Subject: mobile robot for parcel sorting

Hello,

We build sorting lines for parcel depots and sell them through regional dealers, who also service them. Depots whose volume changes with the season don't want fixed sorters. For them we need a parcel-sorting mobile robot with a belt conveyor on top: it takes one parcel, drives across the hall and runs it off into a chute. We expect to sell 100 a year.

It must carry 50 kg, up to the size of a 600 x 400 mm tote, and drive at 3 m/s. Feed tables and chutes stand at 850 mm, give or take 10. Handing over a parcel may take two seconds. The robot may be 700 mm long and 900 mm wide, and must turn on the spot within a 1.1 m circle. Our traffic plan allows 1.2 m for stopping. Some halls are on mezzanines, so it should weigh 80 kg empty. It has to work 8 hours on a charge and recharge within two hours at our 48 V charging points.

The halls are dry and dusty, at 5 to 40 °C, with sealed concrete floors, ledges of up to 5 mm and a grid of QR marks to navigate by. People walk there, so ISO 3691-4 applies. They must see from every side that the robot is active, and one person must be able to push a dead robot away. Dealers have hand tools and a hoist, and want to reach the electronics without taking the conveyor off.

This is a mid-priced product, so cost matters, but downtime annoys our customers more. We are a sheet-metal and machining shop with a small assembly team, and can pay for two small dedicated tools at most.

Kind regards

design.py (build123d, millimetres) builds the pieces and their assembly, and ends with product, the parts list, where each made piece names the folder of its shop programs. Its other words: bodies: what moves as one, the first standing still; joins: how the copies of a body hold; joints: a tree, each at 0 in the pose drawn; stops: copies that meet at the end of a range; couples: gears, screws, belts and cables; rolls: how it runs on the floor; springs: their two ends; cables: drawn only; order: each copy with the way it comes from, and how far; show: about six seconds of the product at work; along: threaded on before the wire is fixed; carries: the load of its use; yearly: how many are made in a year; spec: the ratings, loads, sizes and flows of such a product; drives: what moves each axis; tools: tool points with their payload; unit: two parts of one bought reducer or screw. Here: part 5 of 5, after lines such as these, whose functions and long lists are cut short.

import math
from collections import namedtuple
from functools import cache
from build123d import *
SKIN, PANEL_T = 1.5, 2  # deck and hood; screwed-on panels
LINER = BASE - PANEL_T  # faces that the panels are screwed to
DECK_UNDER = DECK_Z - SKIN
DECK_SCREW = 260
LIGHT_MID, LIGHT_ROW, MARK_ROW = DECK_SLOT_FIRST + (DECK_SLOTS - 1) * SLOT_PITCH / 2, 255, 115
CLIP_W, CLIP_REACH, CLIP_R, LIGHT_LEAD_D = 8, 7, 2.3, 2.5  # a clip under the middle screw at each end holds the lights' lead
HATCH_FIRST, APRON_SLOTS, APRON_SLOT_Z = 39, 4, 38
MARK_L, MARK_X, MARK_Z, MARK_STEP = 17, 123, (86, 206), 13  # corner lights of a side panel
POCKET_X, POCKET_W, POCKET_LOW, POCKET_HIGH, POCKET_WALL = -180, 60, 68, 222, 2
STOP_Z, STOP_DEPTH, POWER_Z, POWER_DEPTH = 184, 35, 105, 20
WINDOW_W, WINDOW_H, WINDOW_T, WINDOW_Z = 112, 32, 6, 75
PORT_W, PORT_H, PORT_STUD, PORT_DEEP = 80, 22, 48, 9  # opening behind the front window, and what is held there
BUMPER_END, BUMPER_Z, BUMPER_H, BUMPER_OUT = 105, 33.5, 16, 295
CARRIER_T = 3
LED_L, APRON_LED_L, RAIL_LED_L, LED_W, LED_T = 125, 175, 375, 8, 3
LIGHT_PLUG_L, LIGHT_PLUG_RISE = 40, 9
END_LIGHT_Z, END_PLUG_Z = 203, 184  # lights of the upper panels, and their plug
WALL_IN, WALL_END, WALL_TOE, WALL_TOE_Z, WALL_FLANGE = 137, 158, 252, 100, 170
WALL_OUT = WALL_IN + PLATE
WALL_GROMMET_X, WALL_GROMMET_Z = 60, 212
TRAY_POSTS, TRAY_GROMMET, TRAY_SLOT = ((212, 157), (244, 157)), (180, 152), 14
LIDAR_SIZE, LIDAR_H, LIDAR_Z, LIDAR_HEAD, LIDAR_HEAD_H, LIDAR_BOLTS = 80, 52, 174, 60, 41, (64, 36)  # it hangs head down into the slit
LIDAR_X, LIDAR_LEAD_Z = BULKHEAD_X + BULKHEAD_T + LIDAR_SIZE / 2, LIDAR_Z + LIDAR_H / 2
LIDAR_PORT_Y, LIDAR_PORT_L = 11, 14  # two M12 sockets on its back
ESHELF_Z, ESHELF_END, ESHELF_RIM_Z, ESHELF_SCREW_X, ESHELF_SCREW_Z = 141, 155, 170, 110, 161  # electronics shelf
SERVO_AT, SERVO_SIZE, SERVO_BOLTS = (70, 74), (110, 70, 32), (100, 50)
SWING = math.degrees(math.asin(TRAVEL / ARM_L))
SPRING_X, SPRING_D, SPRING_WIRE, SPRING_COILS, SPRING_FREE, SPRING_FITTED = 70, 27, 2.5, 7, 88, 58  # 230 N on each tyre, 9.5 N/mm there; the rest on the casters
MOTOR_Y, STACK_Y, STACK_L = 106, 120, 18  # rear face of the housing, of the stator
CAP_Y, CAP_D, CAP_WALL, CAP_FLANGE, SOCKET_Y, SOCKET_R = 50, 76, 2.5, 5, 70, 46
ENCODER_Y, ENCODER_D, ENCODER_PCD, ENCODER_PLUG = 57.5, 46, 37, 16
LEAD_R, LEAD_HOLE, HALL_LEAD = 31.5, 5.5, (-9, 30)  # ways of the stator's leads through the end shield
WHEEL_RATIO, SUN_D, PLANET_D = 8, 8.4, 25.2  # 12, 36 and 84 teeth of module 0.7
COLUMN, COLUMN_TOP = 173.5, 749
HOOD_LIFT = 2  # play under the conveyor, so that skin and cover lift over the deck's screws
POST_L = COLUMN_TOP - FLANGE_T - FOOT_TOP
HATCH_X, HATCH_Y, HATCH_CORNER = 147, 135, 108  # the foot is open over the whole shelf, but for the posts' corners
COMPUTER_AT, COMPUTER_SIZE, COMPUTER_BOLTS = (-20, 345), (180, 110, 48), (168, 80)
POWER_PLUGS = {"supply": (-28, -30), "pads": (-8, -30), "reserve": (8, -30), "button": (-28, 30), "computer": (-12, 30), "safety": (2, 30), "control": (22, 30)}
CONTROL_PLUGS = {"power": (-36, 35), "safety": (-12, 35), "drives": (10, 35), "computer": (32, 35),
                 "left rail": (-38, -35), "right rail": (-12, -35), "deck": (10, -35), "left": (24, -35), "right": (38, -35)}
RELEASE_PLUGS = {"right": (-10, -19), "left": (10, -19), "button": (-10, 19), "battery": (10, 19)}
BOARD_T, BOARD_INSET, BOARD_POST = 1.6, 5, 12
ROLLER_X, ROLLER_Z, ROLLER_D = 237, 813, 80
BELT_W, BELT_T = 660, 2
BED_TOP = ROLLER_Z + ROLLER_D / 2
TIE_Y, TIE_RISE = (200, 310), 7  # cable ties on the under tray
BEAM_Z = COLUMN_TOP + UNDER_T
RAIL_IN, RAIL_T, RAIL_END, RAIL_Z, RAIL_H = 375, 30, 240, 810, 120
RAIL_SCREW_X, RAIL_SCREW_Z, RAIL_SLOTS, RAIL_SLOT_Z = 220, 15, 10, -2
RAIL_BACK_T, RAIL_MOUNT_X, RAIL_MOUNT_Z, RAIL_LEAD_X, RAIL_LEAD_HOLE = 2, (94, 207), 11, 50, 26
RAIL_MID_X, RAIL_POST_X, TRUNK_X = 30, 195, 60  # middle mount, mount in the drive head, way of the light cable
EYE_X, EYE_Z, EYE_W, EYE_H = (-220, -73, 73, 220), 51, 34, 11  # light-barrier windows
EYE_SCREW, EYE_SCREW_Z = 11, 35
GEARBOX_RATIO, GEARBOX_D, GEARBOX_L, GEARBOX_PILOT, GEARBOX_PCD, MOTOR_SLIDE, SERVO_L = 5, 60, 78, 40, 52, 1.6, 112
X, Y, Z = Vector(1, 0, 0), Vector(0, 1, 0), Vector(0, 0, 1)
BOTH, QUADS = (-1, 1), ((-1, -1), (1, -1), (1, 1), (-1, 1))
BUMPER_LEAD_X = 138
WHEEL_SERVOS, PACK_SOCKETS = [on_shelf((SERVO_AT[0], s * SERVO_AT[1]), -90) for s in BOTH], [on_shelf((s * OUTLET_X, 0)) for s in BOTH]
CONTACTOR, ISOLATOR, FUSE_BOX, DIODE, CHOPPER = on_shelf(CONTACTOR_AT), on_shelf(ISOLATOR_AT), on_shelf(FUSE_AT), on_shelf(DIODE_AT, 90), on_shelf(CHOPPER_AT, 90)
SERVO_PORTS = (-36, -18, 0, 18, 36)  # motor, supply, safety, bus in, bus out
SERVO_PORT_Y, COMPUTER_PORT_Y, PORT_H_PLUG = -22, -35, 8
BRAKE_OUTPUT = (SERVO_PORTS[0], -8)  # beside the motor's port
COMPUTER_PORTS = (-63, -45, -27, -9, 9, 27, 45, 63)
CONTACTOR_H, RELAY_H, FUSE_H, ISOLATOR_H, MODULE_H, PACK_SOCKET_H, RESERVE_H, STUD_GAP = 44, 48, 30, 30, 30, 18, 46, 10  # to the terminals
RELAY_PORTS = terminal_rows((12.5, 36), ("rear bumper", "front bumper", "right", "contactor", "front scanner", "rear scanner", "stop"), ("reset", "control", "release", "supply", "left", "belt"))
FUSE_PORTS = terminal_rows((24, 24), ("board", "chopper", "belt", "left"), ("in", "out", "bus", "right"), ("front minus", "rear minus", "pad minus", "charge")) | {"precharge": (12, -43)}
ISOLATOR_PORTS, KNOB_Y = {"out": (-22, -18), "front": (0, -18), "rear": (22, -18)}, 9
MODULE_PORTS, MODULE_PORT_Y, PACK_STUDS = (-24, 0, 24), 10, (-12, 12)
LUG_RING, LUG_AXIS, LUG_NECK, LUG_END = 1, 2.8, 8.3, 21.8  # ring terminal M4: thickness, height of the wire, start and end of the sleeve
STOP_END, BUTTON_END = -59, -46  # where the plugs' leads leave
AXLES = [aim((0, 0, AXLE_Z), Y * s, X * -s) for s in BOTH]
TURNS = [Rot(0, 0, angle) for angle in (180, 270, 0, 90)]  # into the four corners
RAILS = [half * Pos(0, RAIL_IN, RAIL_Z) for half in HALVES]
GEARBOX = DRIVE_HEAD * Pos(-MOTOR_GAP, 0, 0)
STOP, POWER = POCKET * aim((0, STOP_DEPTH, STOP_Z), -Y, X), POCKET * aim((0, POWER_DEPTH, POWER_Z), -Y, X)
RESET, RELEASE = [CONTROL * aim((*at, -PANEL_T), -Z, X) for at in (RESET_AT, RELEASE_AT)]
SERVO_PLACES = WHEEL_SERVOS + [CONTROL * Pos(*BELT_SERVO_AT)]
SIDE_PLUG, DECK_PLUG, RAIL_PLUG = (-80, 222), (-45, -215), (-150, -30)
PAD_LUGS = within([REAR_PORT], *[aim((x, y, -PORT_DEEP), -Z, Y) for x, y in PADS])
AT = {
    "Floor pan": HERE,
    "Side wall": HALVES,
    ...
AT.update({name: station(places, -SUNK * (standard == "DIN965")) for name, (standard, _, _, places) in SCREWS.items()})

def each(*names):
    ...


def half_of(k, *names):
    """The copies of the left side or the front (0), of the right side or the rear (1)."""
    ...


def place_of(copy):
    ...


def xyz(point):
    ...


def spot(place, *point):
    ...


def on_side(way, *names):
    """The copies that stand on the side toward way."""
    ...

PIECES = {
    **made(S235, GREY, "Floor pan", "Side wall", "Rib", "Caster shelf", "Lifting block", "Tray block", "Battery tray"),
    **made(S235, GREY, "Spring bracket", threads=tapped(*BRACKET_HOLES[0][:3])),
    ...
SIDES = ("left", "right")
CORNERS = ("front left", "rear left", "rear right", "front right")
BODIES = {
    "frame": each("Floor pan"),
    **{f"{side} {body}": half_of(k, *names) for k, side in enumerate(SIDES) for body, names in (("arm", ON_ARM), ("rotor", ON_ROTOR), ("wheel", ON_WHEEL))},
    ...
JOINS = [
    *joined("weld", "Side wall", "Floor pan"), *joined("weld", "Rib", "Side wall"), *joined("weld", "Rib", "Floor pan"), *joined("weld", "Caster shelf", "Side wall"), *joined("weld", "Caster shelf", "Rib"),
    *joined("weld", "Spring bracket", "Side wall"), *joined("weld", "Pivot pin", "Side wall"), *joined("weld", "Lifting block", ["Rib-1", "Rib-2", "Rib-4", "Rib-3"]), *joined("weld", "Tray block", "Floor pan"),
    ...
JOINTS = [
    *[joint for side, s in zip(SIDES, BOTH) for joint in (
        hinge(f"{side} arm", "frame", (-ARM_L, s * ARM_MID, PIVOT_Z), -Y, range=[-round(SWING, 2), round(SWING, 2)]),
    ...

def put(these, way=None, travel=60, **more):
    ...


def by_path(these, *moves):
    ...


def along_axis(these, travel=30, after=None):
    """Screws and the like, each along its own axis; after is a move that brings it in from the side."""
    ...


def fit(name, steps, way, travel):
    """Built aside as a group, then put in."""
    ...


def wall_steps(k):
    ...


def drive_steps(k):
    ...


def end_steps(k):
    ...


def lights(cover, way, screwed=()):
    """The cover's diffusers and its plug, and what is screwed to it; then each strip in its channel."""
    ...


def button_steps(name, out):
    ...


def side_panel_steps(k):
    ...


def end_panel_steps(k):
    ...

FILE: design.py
def rail_steps(k):
    out, side = Y * BOTH[k], SIDES[k]
    steps = put(half_of(k, "Rail back")) + put(half_of(k, "Light barrier"), out, 20) + put(half_of(k, "Barrier screw"), -out, 20)
    for cap in half_of(k, "Rail cap"):
        inserts, antenna = [[one for one, other, join in JOINS if other == cap and join == how] for how in ("press", "glue")]
        steps += fit(cap.lower().replace("-", " "), put([cap]) + put(inserts, out, 15) + (put(antenna, X * -BOTH[k], 60) if antenna else []), out, 30)
    cover = put(half_of(k, "Rail cover")) + lights(each("Rail cover")[k], -out)
    return (put(on_side(out, "Rail pad", "Rail standoff"), out, 40) + fit(f"{side} rail", steps + put(half_of(k, "Rail cap screw"), -out, 20), out, 30) + put(half_of(k, "Rail screw", "Nip screw") + on_side(out, "Standoff screw"), out, 50)
            + fit(f"{side} rail cover", cover, out, 45) + put(half_of(k, "Rail cover screw"), out, 20))


def bearing(where, k):
    return half_of(k, f"{where} bearing inner", f"{where} bearing outer")


def battery_steps(k):
    cassette = put(half_of(k, "Battery")) + put(half_of(k, "Battery tray"), -Z, 20) + put(half_of(k, "Pack screw"), -Z, 20)
    return fit(f"battery {k + 1}", cassette, -Z, 130) + put(half_of(k, "Battery screw"), -Z, 20)


SHELF_STEPS = (put("Electronics shelf") + along_axis("Shelf nut", 10, Z * 30) + put("Floor camera", -Z, 20) + put("Camera screw", Z, 40)
               + put(each("Servo drive")[:2] + each("Battery socket", "Isolator", "Isolator knob", "Main fuse", "Contactor", "Charge diode", "Brake chopper"), Z, 60) + put("Unit screw", Z, 60))
PANEL_STEPS = (put("Control panel") + put(each("Unit nut", "Board standoff"), X, 20) + button_steps("Reset", X) + button_steps("Release", X)
               + put(["Servo drive-3"] + each("Computer", "Safety relay", "Release battery", "Power board", "Control board", "Release board"), -X, 60) + put(each("Column unit screw", "Board screw"), -X, 70))
DECK_STEPS = put("Deck") + along_axis("Deck nut", 10, -Z * 20) + lights("Deck-1", -Z, put("Cable clip", -Z, 30) + put("Light screw", Z, 20) + put("Light nut", -Z, 30))
COLUMN_STEPS = put("Column foot") + put("Post", Z, 30) + put("Post screw", -Z, 30) + put("Slot nut", Z, POST_L)
TRAY_STEPS = (put("Under tray") + put(each("Column grommet", "Tie mount", "Nip strip"), Z, 30)
              + [step for k in (0, 1) for step in fit(f"nip bar {k + 1}", put(half_of(k, "Nip bar")) + along_axis(half_of(k, "Nip insert")), Z, 30)])

IDLER_STEPS = (put(["Roller tube-1"]) + along_axis("Idler plug", 25) + put(bearing("Idler", 0), -Y, 20) + put("Idler shaft", Y, 720) + put(bearing("Idler", 1), Y, 35) + along_axis(each("Spacer ring")[:2], 25)
               + along_axis("Idler block", 20) + put("Jack screw", -X, 60))
ROLLER_STEPS = (put(["Roller tube-2"]) + along_axis("Drive plug", 25) + along_axis(each("Long stub", "Short stub"), 45) + put(bearing("Roller", 0), -Y, 45) + put(bearing("Roller", 1), Y, 20))
GEAR_MOTOR_STEPS = put(each("Gearbox case", "Gearbox output", "Gearbox input")) + put(each("Belt servo", "Belt servo rotor"), Y, 45) + put("Servo screw", Y, 130)
LEFT_SIDE_STEPS = (put("Short member") + put("Cable bush", -Y, 40) + along_axis(half_of(0, "Block dowel"), 15) + put("Drive head", X, 20) + by_path(each("Head screw"), X * 45, -Y * 40)
                   + fit("gear motor", GEAR_MOTOR_STEPS, Y, 45) + put("Gearbox screw", -Y, 45))
CONVEYOR_STEPS = (put("Long member") + along_axis(half_of(1, "Block dowel"), 15) + put("Bearing block", X, 20) + put(each("Block screw")[4:], X, 110)
                  + put("Cross member", -Y, 30) + put(on_side(Y, "Cross screw"), Y, 55) + fit("driven roller", ROLLER_STEPS, -Y, 30)
                  + fit("left side", LEFT_SIDE_STEPS, -Y, 260) + put(on_side(-Y, "Cross screw", "Head cross screw"), -Y, 60)
                  + put(["Spacer ring-3"], -Y, 35) + by_path(each("Pulley key"), Z * 8, -Y * 30) + put(each("Motor pulley", "Roller pulley"), -Y, 30)
                  + put("Toothed belt", in_place="threaded")  # it goes on together with the pulleys
                  + put(each("Pulley washer", "Pulley circlip"), -Y, 15) + put("Pulley screw", -Y, 25) + put(each("Slider bed", "Filler strip"), Z, 20) + put(each("Bed screw", "Filler screw"), Z, 20)
                  + fit("idler", IDLER_STEPS, -X, 60)
                  + put("Conveyor belt", in_place="threaded")  # slid slack over the frame from the side, together with the idler; its blocks then go onto their dowels
                  + put(each("Block screw")[:4], -X, 110))
# Service, with the rest left standing. Isolator, fuses, drives, boards and all their plugs: column cover off. Battery: four screws from below, and it unplugs itself.
# Wheel drive: its plug, then side panel, well cover, preload bolt and lug off. Toothed belt: left rail off. Scanner: upper panel and column cover off. Casters and floor camera: from below.
ORDER = (
    put("Floor pan") + put("Tray block", Z, 20) + wall_steps(0) + wall_steps(1)
    + by_path(each("Droop buffer")[:1], Z * 40, -Y * 120) + by_path(each("Droop buffer")[1:], Z * 40, Y * 120) + put("Buffer screw", -Z, 20)
    + put(["Bump buffer-1"], -Y, 120) + put(["Bump buffer-2"], Y, 120) + put("Bump screw", Z, 120)
    + [step for k in range(4) for step in put([f"Caster {part}-{k + 1}" for part in ("plate", "fork", "wheel")], -Z, 90)] + put("Caster screw", -Z, 110)
    + put("Tray standoff", Z, 180) + drive_steps(0) + drive_steps(1)
    + [step for k in (0, 1) for step in put(half_of(k, "Bumper carrier"), X * BOTH[k], 190) + along_axis(half_of(k, "Bumper screw")) + put(half_of(k, "Bumper strip"), X * BOTH[k], 190)]
    + fit("shelf", SHELF_STEPS, Z, 160) + along_axis("Shelf screw", 170) + along_axis("Wall grommet", 150) + put("Drive connector", Z, 130)
    + [step for k in (0, 1) for step in put(half_of(k, "Well cover"), Y * BOTH[k], 170) + along_axis(half_of(k, "Well screw"), 30, Y * BOTH[k] * 140)] + end_steps(0) + end_steps(1)
    + fit("deck", DECK_STEPS, Z, 30) + put(each("Deck screw", "Lifting plug"), Z, 20)
    + fit("column", COLUMN_STEPS, Z, 20) + put("Foot screw", Z, POST_L + 20) + fit("control panel", PANEL_STEPS, X, 120) + put("Control screw", X, 50)
    + put("Column head", Z, 40) + fit("tray", TRAY_STEPS, Z, 20)
    + [step for k in (0, 1) for step in fit(f"beam {k + 1}", put(half_of(k, "Carrier beam")) + put(half_of(k, "Beam dowel"), -Z, 30), Z, 30)] + put("Beam screw", Z, 50)
    + by_path(each("Column skin"), (X + Y) * -10, Z * HOOD_LIFT, X * -400) + put("Column skin screw", -Y, 30) + fit("conveyor", CONVEYOR_STEPS, Z, 30) + put("Conveyor screw", -Z, 40) + rail_steps(0) + rail_steps(1)
    + end_panel_steps(0) + end_panel_steps(1) + side_panel_steps(0) + side_panel_steps(1) + battery_steps(0) + battery_steps(1)
    + by_path(each("Column cover"), (X + Y) * 10, Z * HOOD_LIFT, X * 400) + along_axis("Column cover screw")
)


# Wiring
def cable(d, *corners, finish="black rubber", body="frame", frame=Location()):
    """Straight runs whose corners are bent to a little over three diameters."""
    points = [(frame * Pos(corner)).position for corner in corners]
    ways = [(b - a).normalized() for a, b in zip(points, points[1:])]
    through = [(points[0], ways[0])]
    for point, before, after in zip(points[1:], ways, ways[1:]):
        reach = 3.3 * d * math.tan(math.radians(before.get_angle(after)) / 2)
        through += [(point - before * reach, before), (point + after * reach, after)]
    return {"d": d, "finish": finish, "through": [[body, xyz(point), xyz(way)] for point, way in through + [(points[-1], ways[-1])]]}


def level(z, *points):
    return [Vector(*tuple(point)[:2], z) for point in points]


def over(start, z, *points):
    """Up from a plug, across at the height z, and down into the last point."""
    return [start, *level(z, start, *points), points[-1]]


def riser(z, x, port):
    """Across at the height z, up in front of the control panel at x, and into a port."""
    return [Vector(x, port.Y, z), Vector(x, port.Y, port.Z), port]


def lane(z, x, y, port):
    """Across at the height z, up in a free lane at x and y, and aside into a port."""
    return [Vector(x, y, z), Vector(x, y, port.Z), port - X * 25, port]


def to_panel(start, z, x, port):
    return [start, *level(z, start), *riser(z, x, port)]


def jumper(start, x, end):
    """Between two ports of the control panel."""
    return [start, *riser(start.Z, x, start)[:1], *riser(end.Z, x, end)[1:]]


def up_column(port, x, at):
    """From a port of the control panel, through the tray's grommet at this place."""
    return [port, Vector(x, port.Y, port.Z), (*at, COLUMN_TOP - 60), (*at, LOW_RUN)]


def wheel_cable(k, top):
    """A free loop that takes up the arm's swing."""
    start, end = Vector(spot(AT["Drive connector"][k], 0, 0, 34)), SERVO_PORT[k][0]
    return {"d": 7, "finish": "orange rubber", "through": [[f"{SIDES[k]} arm", xyz(start), xyz(Z)], ["frame", xyz(level(top, (start + end) / 2)[0]), xyz(level(0, end - start)[0].normalized())], ["frame", xyz(end), xyz(-Z)]]}


def brake_lead(k, z, x, y):
    """The brake's pair, from a wheel drive's plug in a free bow that takes up the arm's swing, and on to the release board."""
    start = Vector(spot(AT["Drive connector"][k], 0, 0, 28)) - Y * 6.5
    bow_end = start + level(0, Vector(x, y) - start)[0].normalized() * 60
    lead = cable(3, *level(z, bow_end), *lane(z, x, y, RELEASE_PLUG[SIDES[k]] - Y * 2), finish="orange rubber")
    return {**lead, "through": [[f"{SIDES[k]} arm", xyz(start), xyz(Z)]] + lead["through"]}


def brake_feed(k, z, x, y):
    """From a servo drive's brake output to the release board."""
    start = SERVO_PORT[k][5]
    return cable(3, start, *level(z, start), *lane(z, x, y, RELEASE_PLUG[SIDES[k]] + Y * 2), **YELLOW)


def cap_wires(k):
    """From the socket to the three phases, the Hall sensors, the brake and the encoder."""
    where, back = {"body": f"{SIDES[k]} arm", "frame": AXLES[k]}, SOCKET_R - 7
    return [*[cable(1.8, (x, back, SOCKET_Y + dz), (x, LEAD_R + dr, SOCKET_Y + dz), (x, LEAD_R + dr, STACK_Y - 5), finish="red rubber", **where) for x, dr, dz in ((-1, -0.6, 1), (1, -0.6, 1), (0, 1.2, 4))],
            cable(2, (-5, back, SOCKET_Y), (*HALL_LEAD, SOCKET_Y), (*HALL_LEAD, STACK_Y - 5), finish="grey rubber", **where),
            *[cable(1.3, (4.5, back, SOCKET_Y + dz), (4.5, 27.6, SOCKET_Y + dz), **where) for dz in (1.5, 3)],
            *[cable(0.9, (x, back, SOCKET_Y - 4), (x, ENCODER_PLUG, SOCKET_Y - 4), (x, ENCODER_PLUG, ENCODER_Y + BOARD_T), finish="grey rubber", **where) for x in range(-2, 3)]]


def ports(place, points, high):
    return {name: Vector(spot(place, x, y, high)) for name, (x, y) in (points.items() if isinstance(points, dict) else enumerate(points))}


POWER_PLUG, CONTROL_PLUG = ports(AT["Power board"][0], POWER_PLUGS, BOARD_T), ports(AT["Control board"][0], CONTROL_PLUGS, BOARD_T)
RELEASE_PLUG = ports(AT["Release board"][0], RELEASE_PLUGS, BOARD_T)
SERVO_PORT = [ports(at, [(x, SERVO_PORT_Y) for x in SERVO_PORTS] + [BRAKE_OUTPUT], SERVO_SIZE[2] + PORT_H_PLUG) for at in SERVO_PLACES]
COMPUTER_PORT = ports(AT["Computer"][0], [(x, COMPUTER_PORT_Y) for x in COMPUTER_PORTS], COMPUTER_SIZE[2] + PORT_H_PLUG)
RELAY_PORT, FUSE_PORT, ISOLATOR_PORT = ports(AT["Safety relay"][0], RELAY_PORTS, RELAY_H), ports(FUSE_BOX, FUSE_PORTS, FUSE_H), ports(ISOLATOR, ISOLATOR_PORTS, ISOLATOR_H)
CONTACTOR_PORT = ports(CONTACTOR, {"in": (0, STUD_GAP), "out": (0, -STUD_GAP), "coil": (13.5, 0)}, CONTACTOR_H)
DIODE_PORT, CHOPPER_PORT = [ports(at, [(x, MODULE_PORT_Y) for x in MODULE_PORTS], MODULE_H) for at in (DIODE, CHOPPER)]
PACK_PORT = [ports(at, dict(zip(("plus", "minus"), [(x, 0) for x in PACK_STUDS])), PACK_SOCKET_H) for at in PACK_SOCKETS]
RESERVE_PORT = ports(AT["Release battery"][0], [(s * 30, 0) for s in BOTH], RESERVE_H)
RESET_LEAD, RELEASE_LEADS = Vector(spot(RESET, 0, 0, BUTTON_END)), ports(RELEASE, [(s * 4, 0) for s in BOTH], BUTTON_END)
LED_IN, LED_OUT, LED_Z = LIGHT_MID - LED_L / 2, LIGHT_MID + LED_L / 2, DECK_UNDER - LIGHT_PLUG_RISE
CLIPPED_RUN = [(-LED_IN, LIGHT_ROW, LED_Z), (20 - LED_IN, LIGHT_ROW, LED_Z), (-2 * CLIP_W, DECK_SCREW - CLIP_REACH, DECK_UNDER - CLIP_R)]  # from a strip to the clip
PANEL_LED_Y, MARK_LOW, MARK_HIGH = LINER - LIGHT_PLUG_RISE, (sum(MARK_Z) - LED_L) / 2, (sum(MARK_Z) + LED_L) / 2
RAIL_LED_Y, PLUG_END = RAIL_T - PANEL_T - LIGHT_PLUG_RISE, LIGHT_PLUG_L / 2
END_RUNS = [  # from a strip of the deck, in a loop that lets the upper panel come off, to its plug; on to its first strip; and to its second
    [(-LED_IN, LIGHT_ROW + 3.5, LED_Z), (22 - LED_IN, LIGHT_ROW + 3.5, LED_Z), (-44, 251, 215), (50, 251, 215), (50, PANEL_LED_Y, END_PLUG_Z), (PLUG_END, PANEL_LED_Y, END_PLUG_Z)],
    [(-PLUG_END, PANEL_LED_Y, END_PLUG_Z), (-34, PANEL_LED_Y, END_PLUG_Z), (-58, PANEL_LED_Y, END_LIGHT_Z - 2), (-LED_IN, PANEL_LED_Y, END_LIGHT_Z - 2)],
    [(-LED_IN, PANEL_LED_Y, END_LIGHT_Z + 2), (LED_IN, PANEL_LED_Y, END_LIGHT_Z + 2)]]
(GX, GY), WX, WZ = TRAY_GROMMET, WALL_GROMMET_X, WALL_GROMMET_Z
GAP_X, WELL_Y, BACK_X, LOW_RUN = WALL_END + 7, 256, LINER - PORT_DEEP - LUG_AXIS, BEAM_Z + TIE_RISE  # beside the shelf, the well cover and the batteries; under the belt
LIGHT_X, COAX_X = TRUNK_X + 1, TRUNK_X - 2.6  # side by side in one tie
BELT_LEAD_Y, SERVO_OUTLET = -RAIL_IN - 9, spot(GEARBOX, -GEARBOX_D / 2 - 8, 0, 20 - GEARBOX_L - SERVO_L)


def through_wall(i, j, dx, z, out=30):
    """Inward through a wall's grommet, and on to the height z."""
    return [(i * WX + dx, j * y, height) for y, height in ((WALL_OUT + out, WZ), (WALL_IN - 12, WZ), (WALL_IN - 42, z))]


def panel_feed(j, z):
    """From a side panel's plug, in a loop that lets the panel come 110 off."""
    return [(SIDE_PLUG[0] + PLUG_END, j * PANEL_LED_Y, SIDE_PLUG[1]), (30, j * PANEL_LED_Y, SIDE_PLUG[1]), (30, j * (WALL_OUT + 50), WZ), *through_wall(-1, j, 3 * j, z, 50)]


def deck_feed(z):
    return [(DECK_PLUG[0], DECK_PLUG[1] + PLUG_END, LED_Z), (DECK_PLUG[0], DECK_PLUG[1] + PLUG_END + 14, LED_Z), *through_wall(-1, -1, 3, z, 14)]


def bumper_lead(i, z):
    return [(i * BUMPER_LEAD_X, y, height) for y, height in ((LINER + CARRIER_T, BUMPER_Z), (WELL_Y, BUMPER_Z), (WELL_Y, WZ))] + through_wall(i, 1, 3 * i, z)


def scanner_lead(i, j, z):
    """From the front or rear scanner's safety socket (-1) or data socket (1)."""
    x, y = i * (LIDAR_X - LIDAR_SIZE / 2 - LIDAR_PORT_L), j * LIDAR_PORT_Y
    return [(x, y, LIDAR_LEAD_Z), (x - i * 20, y, LIDAR_LEAD_Z), (x - i * 20, y, z)]


def charging_lead(s, z, top, port):
    """From the pad at the side s, behind the battery and up through the tray."""
    lug, dy = spot(PAD_LUGS[s > 0], LUG_END, 0, LUG_AXIS), -4 * s
    return [lug, *level(z, lug, (BACK_X, GY + 20 + dy), (GX + 30, GY + 20 + dy), (GX + dy / 2, GY + dy / 2)), *level(top, (GX + dy / 2, GY + dy / 2), (GAP_X, 110 + dy), port), port]


def in_rail(k, x, y, z):
    return spot(RAILS[k], x, y, z)


def coax(k, x):
    s, y = BOTH[k], 14.3
    return cable(2, *up_column(COMPUTER_PORT[6 + k], x, (s * 4.5, s * 13)), (s * COAX_X, s * 170, LOW_RUN),
                 *[in_rail(k, *point) for point in ((COAX_X, y, LOW_RUN - RAIL_Z), (COAX_X, y, 0), (RAIL_END - 6, y, 0), (RAIL_END - 6, 4, 0))])


def rail_cable(k, x):
    s = BOTH[k]
    return cable(5, *up_column(CONTROL_PLUG[f"{SIDES[k]} rail"], x, (s * 9, s)), (s * LIGHT_X, s * 120, LOW_RUN), in_rail(k, LIGHT_X, 10, LOW_RUN - RAIL_Z), in_rail(k, LIGHT_X, 10, EYE_SCREW_Z - 5), **GREY_LEAD)


RED, BLUE, YELLOW, GREY_LEAD = [{"finish": f"{colour} rubber"} for colour in ("red", "blue", "yellow", "grey")]
SUPPLY = [
    # single cores: 10 mm2 from each pack's poles, 16 mm2 through isolator, main fuse and contactor, 6 mm2 from the pads
    cable(7, *over(PACK_PORT[0]["plus"], 198, (-125, 40), ISOLATOR_PORT["front"]), **RED),
    cable(7, *over(PACK_PORT[1]["plus"], 202, ISOLATOR_PORT["rear"]), **RED),
    cable(7, *over(PACK_PORT[0]["minus"], 206, FUSE_PORT["front minus"])),
    cable(7, *over(PACK_PORT[1]["minus"], 226, FUSE_PORT["rear minus"])),
    cable(8.5, *over(ISOLATOR_PORT["out"], 222, FUSE_PORT["in"]), **RED),
    cable(8.5, *over(FUSE_PORT["out"], 226, CONTACTOR_PORT["in"]), **RED),
    cable(8.5, *over(CONTACTOR_PORT["out"], 218, FUSE_PORT["bus"]), **RED),
    cable(5, *charging_lead(1, 113.5, 202, DIODE_PORT[2]), **RED),
    cable(5, *over(DIODE_PORT[0], 218, FUSE_PORT["charge"]), **RED),
    cable(5, *charging_lead(-1, 118.5, 218, FUSE_PORT["pad minus"])),
    # both poles in one sheath: 2 x 2.5 mm2 to drives and chopper, 0.75 mm2 elsewhere
    cable(8, *over(FUSE_PORT["left"], 214, SERVO_PORT[0][1]), **RED),
    cable(8, *over(FUSE_PORT["right"], 234, SERVO_PORT[1][1]), **RED),
    cable(8, *to_panel(FUSE_PORT["belt"], 226, 46, SERVO_PORT[2][1]), **RED),
    cable(8, *over(FUSE_PORT["chopper"], 234, CHOPPER_PORT[0]), **RED),
    cable(6, *to_panel(FUSE_PORT["board"], 238, 38, POWER_PLUG["supply"] + Y * 2), **RED),
    cable(2.5, *to_panel(FUSE_PORT["precharge"], 246, 30, POWER_PLUG["supply"] - Y * 4), **RED),  # one core, from the drive bus's 1 A fuse
    cable(5, *to_panel(DIODE_PORT[1], 202, 58, POWER_PLUG["pads"])),
    cable(5, spot(POWER, 0, 0, BUTTON_END), (-GX, -GY, POWER_Z), (-GX, -GY, 160), (-GAP_X, -120, 180), (-HATCH_X, -100, 246), *riser(246, 22, POWER_PLUG["button"])),
    cable(5, *jumper(POWER_PLUG["computer"], 14, COMPUTER_PORT[5])),
    cable(5, *jumper(POWER_PLUG["safety"], 38, RELAY_PORT["supply"])),
    cable(5, *jumper(POWER_PLUG["control"], 2, CONTROL_PLUG["power"])),
    cable(5, *jumper(POWER_PLUG["reserve"], 70, RESERVE_PORT[0])),
    cable(4, RESERVE_PORT[1], RESERVE_PORT[1] - X * 12, *lane(RESERVE_PORT[1].Z, 74, -108, RELEASE_PLUG["battery"])),
    cable(4, *jumper(RELEASE_PLUG["button"], 82, RELEASE_LEADS[1])),
]
SAFETY = [
    cable(5, spot(STOP, 0, 0, STOP_END), (POCKET_X, -GY + 5, STOP_Z), (-GAP_X, -95, 205), (-HATCH_X, -60, 210), *riser(210, 38, RELAY_PORT["stop"]), **YELLOW),
    cable(4, *bumper_lead(-1, 254), *riser(254, 42, RELAY_PORT["front bumper"]), **YELLOW),
    cable(4, *bumper_lead(1, 234), *riser(234, 30, RELAY_PORT["rear bumper"]), **YELLOW),
    cable(5, *scanner_lead(-1, -1, 266), *riser(266, 54, RELAY_PORT["front scanner"]), **YELLOW),
    cable(5, *scanner_lead(1, -1, 246), *riser(246, 30, RELAY_PORT["rear scanner"]), **YELLOW),
    cable(4, *to_panel(CONTACTOR_PORT["coil"], 218, 70, RELAY_PORT["contactor"]), **YELLOW),
    cable(6, *to_panel(SERVO_PORT[0][2], 274, 70, RELAY_PORT["left"]), **YELLOW),
    cable(6, *to_panel(SERVO_PORT[1][2], 210, 6, RELAY_PORT["right"]), **YELLOW),
    cable(4, *jumper(SERVO_PORT[2][2], 58, RELAY_PORT["belt"]), **YELLOW),
    cable(4, *jumper(RESET_LEAD, 70, RELAY_PORT["reset"]), **YELLOW),
    cable(5, *jumper(RELEASE_LEADS[0], 58, RELAY_PORT["release"]), **YELLOW),
    brake_feed(0, 198, 58, -76),
    brake_feed(1, 198, 82, 100),
    cable(4, *jumper(RELAY_PORT["control"], 78, CONTROL_PLUG["safety"])),
]
MOTORS = [
    wheel_cable(0, 216), wheel_cable(1, 216), brake_lead(0, 226, 66, -100), brake_lead(1, 210, 50, 10), *cap_wires(0), *cap_wires(1),
    cable(7, *up_column(SERVO_PORT[2][0], 70, (1, 0.5)), *[(RAIL_LEAD_X, y, z) for y, z in ((-120, LOW_RUN), (BELT_LEAD_Y, LOW_RUN), (BELT_LEAD_Y, ROLLER_Z), (SERVO_OUTLET[1], ROLLER_Z))], SERVO_OUTLET, finish="orange rubber"),
]
SIGNALS = [
    cable(4, *jumper(CONTROL_PLUG["drives"], 78, SERVO_PORT[2][3]), **BLUE),
    cable(4, *to_panel(SERVO_PORT[0][4], 234, 18, SERVO_PORT[2][4]), **BLUE),
    cable(4, *over(SERVO_PORT[0][3], 210, (SERVO_AT[0], -SERVO_AT[1]), SERVO_PORT[1][3]), **BLUE),
    cable(4, *jumper(CONTROL_PLUG["computer"], 74, COMPUTER_PORT[4]), **BLUE),
    cable(5, *scanner_lead(-1, 1, 250), *riser(250, 66, COMPUTER_PORT[2])),
    cable(5, *scanner_lead(1, 1, 238), *riser(238, 70, COMPUTER_PORT[1])),
    cable(4, *to_panel(Vector(0, 0, ESHELF_Z + 8), 194, 74, COMPUTER_PORT[3])),
    cable(4, (-BACK_X, 30, WINDOW_Z + PORT_H / 2 + 2), *level(110, (-BACK_X, 30), (-BACK_X, GY + 20), (-GX - 30, GY + 20), (-GX, GY)), (-GX, GY, 200), (-GAP_X, 100, 246), *riser(246, 58, COMPUTER_PORT[0])),
    coax(0, 78),
    coax(1, 66),
]
LIGHTS = [
    rail_cable(0, 62),
    rail_cable(1, 34),
    *[cable(4, (a + 15, 8, EYE_SCREW_Z + 8), (b - 15, 8, EYE_SCREW_Z + 8), frame=rail, **GREY_LEAD) for rail in RAILS for a, b in zip(EYE_X, EYE_X[1:])],
    *[cable(2.5, (EYE_X[1], 8, EYE_SCREW_Z - 5), (EYE_X[1], 8, -50), *[(RAIL_PLUG[0] + PLUG_END + dx, RAIL_LED_Y, z) for dx, z in ((25, -50), (25, RAIL_PLUG[1]), (0, RAIL_PLUG[1]))], frame=rail) for rail in RAILS],
    *[cable(2.5, *[(x, RAIL_LED_Y, z) for x, z in ((RAIL_PLUG[0] - PLUG_END, RAIL_PLUG[1]), (-202, RAIL_PLUG[1]), (-202, RAIL_SLOT_Z), (-RAIL_LED_L / 2, RAIL_SLOT_Z))], frame=rail) for rail in RAILS],
    cable(2.5, *panel_feed(-1, 202), *riser(202, 26, CONTROL_PLUG["left"])),
    cable(2.5, *panel_feed(1, 262), *riser(262, 70, CONTROL_PLUG["right"])),
    *[cable(2.5, *[(x, j * PANEL_LED_Y, z) for x, z in ((SIDE_PLUG[0] - PLUG_END, SIDE_PLUG[1]), (-MARK_ROW, SIDE_PLUG[1]), (-MARK_ROW, MARK_HIGH))]) for j in BOTH],
    *[cable(2.5, *[(i * x, j * PANEL_LED_Y, z) for x, z in ((MARK_ROW, MARK_LOW), (MARK_ROW, APRON_SLOT_Z), (APRON_LED_L / 2, APRON_SLOT_Z))]) for i, j in QUADS],
    cable(2.5, *deck_feed(266), *riser(266, 66, CONTROL_PLUG["deck"])),
    cable(2.5, *level(LED_Z, (DECK_PLUG[0], DECK_PLUG[1] - PLUG_END), (DECK_PLUG[0], -LIGHT_ROW), (-LED_IN, -LIGHT_ROW))),
    *[cable(2.5, *level(LED_Z, (LED_OUT, LIGHT_ROW), (LED_OUT + 10, LIGHT_ROW), (LED_OUT + 10, LED_OUT + 10), (LIGHT_ROW, LED_OUT + 10), (LIGHT_ROW, LED_OUT)), frame=turn) for turn in TURNS],
    cable(2.5, *level(LED_Z, (-LED_IN, LIGHT_ROW), (LED_IN, LIGHT_ROW))),
    *[cable(LIGHT_LEAD_D, *CLIPPED_RUN, *[(-x, y, z) for x, y, z in reversed(CLIPPED_RUN)], frame=turn) for turn in TURNS[1::2]],
    *[cable(LIGHT_LEAD_D, *run, frame=turn) for turn in TURNS[1::2] for run in END_RUNS],
]

product = {
    "name": "Parcel-sorting mobile robot with a belt conveyor",
    "yearly": 100,
    "pieces": PIECES,
    "bodies": BODIES,
    "joins": JOINS,
    "joints": JOINTS,
    "stops": [{"joint": f"{side} arm", "at": way * round(SWING, 2), "between": half_of(k, "Swing arm", buffer)} for k, side in enumerate(SIDES) for way, buffer in ((-1, "Droop buffer"), (1, "Bump buffer"))],
    "couples": [
        *[{"follows": f"{side} rotor", "drive": f"{side} wheel", "ratio": WHEEL_RATIO, "between": half_of(k, "Sun gear", "Planet carrier"), "unit": True} for k, side in enumerate(SIDES)],
        {"follows": "gearbox shaft", "drive": "drive roller", "between": each("Motor pulley", "Roller pulley"), "belt": "Toothed belt-1"},
        {"follows": "belt rotor", "drive": "gearbox shaft", "ratio": GEARBOX_RATIO, "between": each("Gearbox input", "Gearbox output"), "unit": True},
        {"follows": "idler roller", "drive": "drive roller", "between": each("Roller tube"), "belt": "Conveyor belt-1"},
    ],
    "springs": [{"copy": copy, "from": ["frame", spot(place_of(copy), 0, 0, SPRING_FITTED)], "to": [f"{side} arm", spot(place_of(copy))]} for copy, side in zip(each("Wheel spring"), SIDES)],
    "rolls": {"along": [-1, 0, 0], "wheels": [[f"{side} wheel", tyre] for side, tyre in zip(SIDES, each("Tyre"))] + [[f"{corner} caster", wheel] for corner, wheel in zip(CORNERS, each("Caster wheel"))]},
    # The brakes give 2 x 1.5 x 8 / 0.08 = 300 N: about what the tyres grip at a friction of 0.8 (292 N), and what the casters bear without lifting (298 N).
    # The payload rests on the casters and adds no grip, and the safety controller doesn't know it: so every field is sized for the full 138 kg, with 0.2 s of delay.
    # From 3 m/s that stops in 2.7 m at a friction of 0.8, in 3.8 m at 0.5 and in 4.4 m at 0.4. The scanners' 5 m fields reach 4.8 m past the bumper, with 0.1 m taken off for their tolerance.
    # The safety controller caps the speed at 3 m/s forward, 0.5 m/s in reverse and 0.14 m/s in turns on the spot, and picks the field from the wheels' safe speed: 0.4, 0.8, 2.3 and 4.8 m, up to 0.5, 1, 2 and 3 m/s.
    # The computer keeps to 2 m/s with a parcel, which no field relies on, and starts at 8 N m (2.3 m/s2), which keeps all casters down.
    "drives": [*[{"joint": f"{side} wheel", "by": half_of(k, "Stator", "Rotor"), "rated": 9, "peak": 25, "speed": 2150, "brake": True} for k, side in enumerate(SIDES)],
               {"joint": "drive roller", "by": each("Belt servo", "Belt servo rotor"), "rated": 9, "peak": 18, "speed": 1400}],
    "tools": [{"on": "Slider bed-1", "at": [50, 0, BED_TOP + BELT_T], "payload_kg": 50}],
    "carries": [{"on": each("Slider bed"), "newtons": 500}],
    # Rails: 48 V from two 30 Ah packs, each with its 60 A fuse, through the isolator to the fuse box (80 A), whose bar takes every return. 48 V drive bus, 66 A peak, behind the contactor,
    # with a 20 A fuse for each servo drive and for the chopper, which clamps it at 57 V; a relay of the power board precharges it (0.4 A), and bleeds it after a stop, through a core with its own 1 A fuse at the bus.
    # 24 V 5 A (4 A drawn) from the power board's converter, switched by the power button; 5 V USB from the computer; 3.3 V 0.5 A on the control board.
    # The rear pads charge at 40 A through the charge diode and a 50 A fuse: they are never live, and a flat or switched-off robot charges too.
    # Wheel motors (8 A, 23 A peak), their Hall sensors and encoders (5 V): servo drives 1 and 2, one orange hybrid cable each, then single wires in the cap.
    # Their brakes (24 V 0.4 A): each drive's brake output, a yellow pair to the resting contacts of a relay on the release board, and an orange pair from there to the wheel drive's plug.
    # Belt servo (10 A, 20 A peak) and its encoder: servo drive 3, the orange hybrid cable up the column. Red leads feed the drives; the blue cable brings CAN and 24 V for their logic.
    # Safety controller, yellow cables: it reads the stop button, both scanners' OSSD pairs (whose fields it switches), both bumpers, and each wheel's speed from encoder and Hall sensors, all on two channels.
    # It holds the contactor's coil and reads its mirror contact, and has a cable of its own to each drive for two-channel torque off and brake control. Only the reset button re-arms it after a stop by button or bumper.
    # The release button's first contact pulls both relays in from the release battery (24 V 0.8 Ah, 0.9 A drawn), and they change both poles of each brake over to that battery: a dead robot can be pushed for 50 minutes.
    # Its second contact opens the safety chain, so that no drive has torque meanwhile.
    # Scanners' data: the computer's Ethernet; floor camera and depth sensor: its USB, black cables; antennas: its two coaxial leads. The computer is on the control board's second CAN.
    # Light barriers and rail lights: control board, one grey cable to each rail. Deck and panel lights: three switched 24 V outputs of the control board, 0.3 A each, with a plug at each cover. There is no fan.
    "cables": SUPPLY + SAFETY + MOTORS + SIGNALS + LIGHTS,
    "order": ORDER,
    "show": [{"light": True, "seconds": 0.3}, {"move": {"roll": 700}, "seconds": 1.7}, {"move": {"drive roller": 720}, "seconds": 1.2}, {"move": {"roll": 0}, "seconds": 1.7}, {"move": {"drive roller": 0}, "seconds": 1.2}],
    "spec": {"size": [2 * BUMPER_OUT, 2 * (RAIL_IN + RAIL_T), RAIL_Z + RAIL_H / 2], "grams": 80000, "volts": 48, "watts": 300, "run_hours": 8},
}
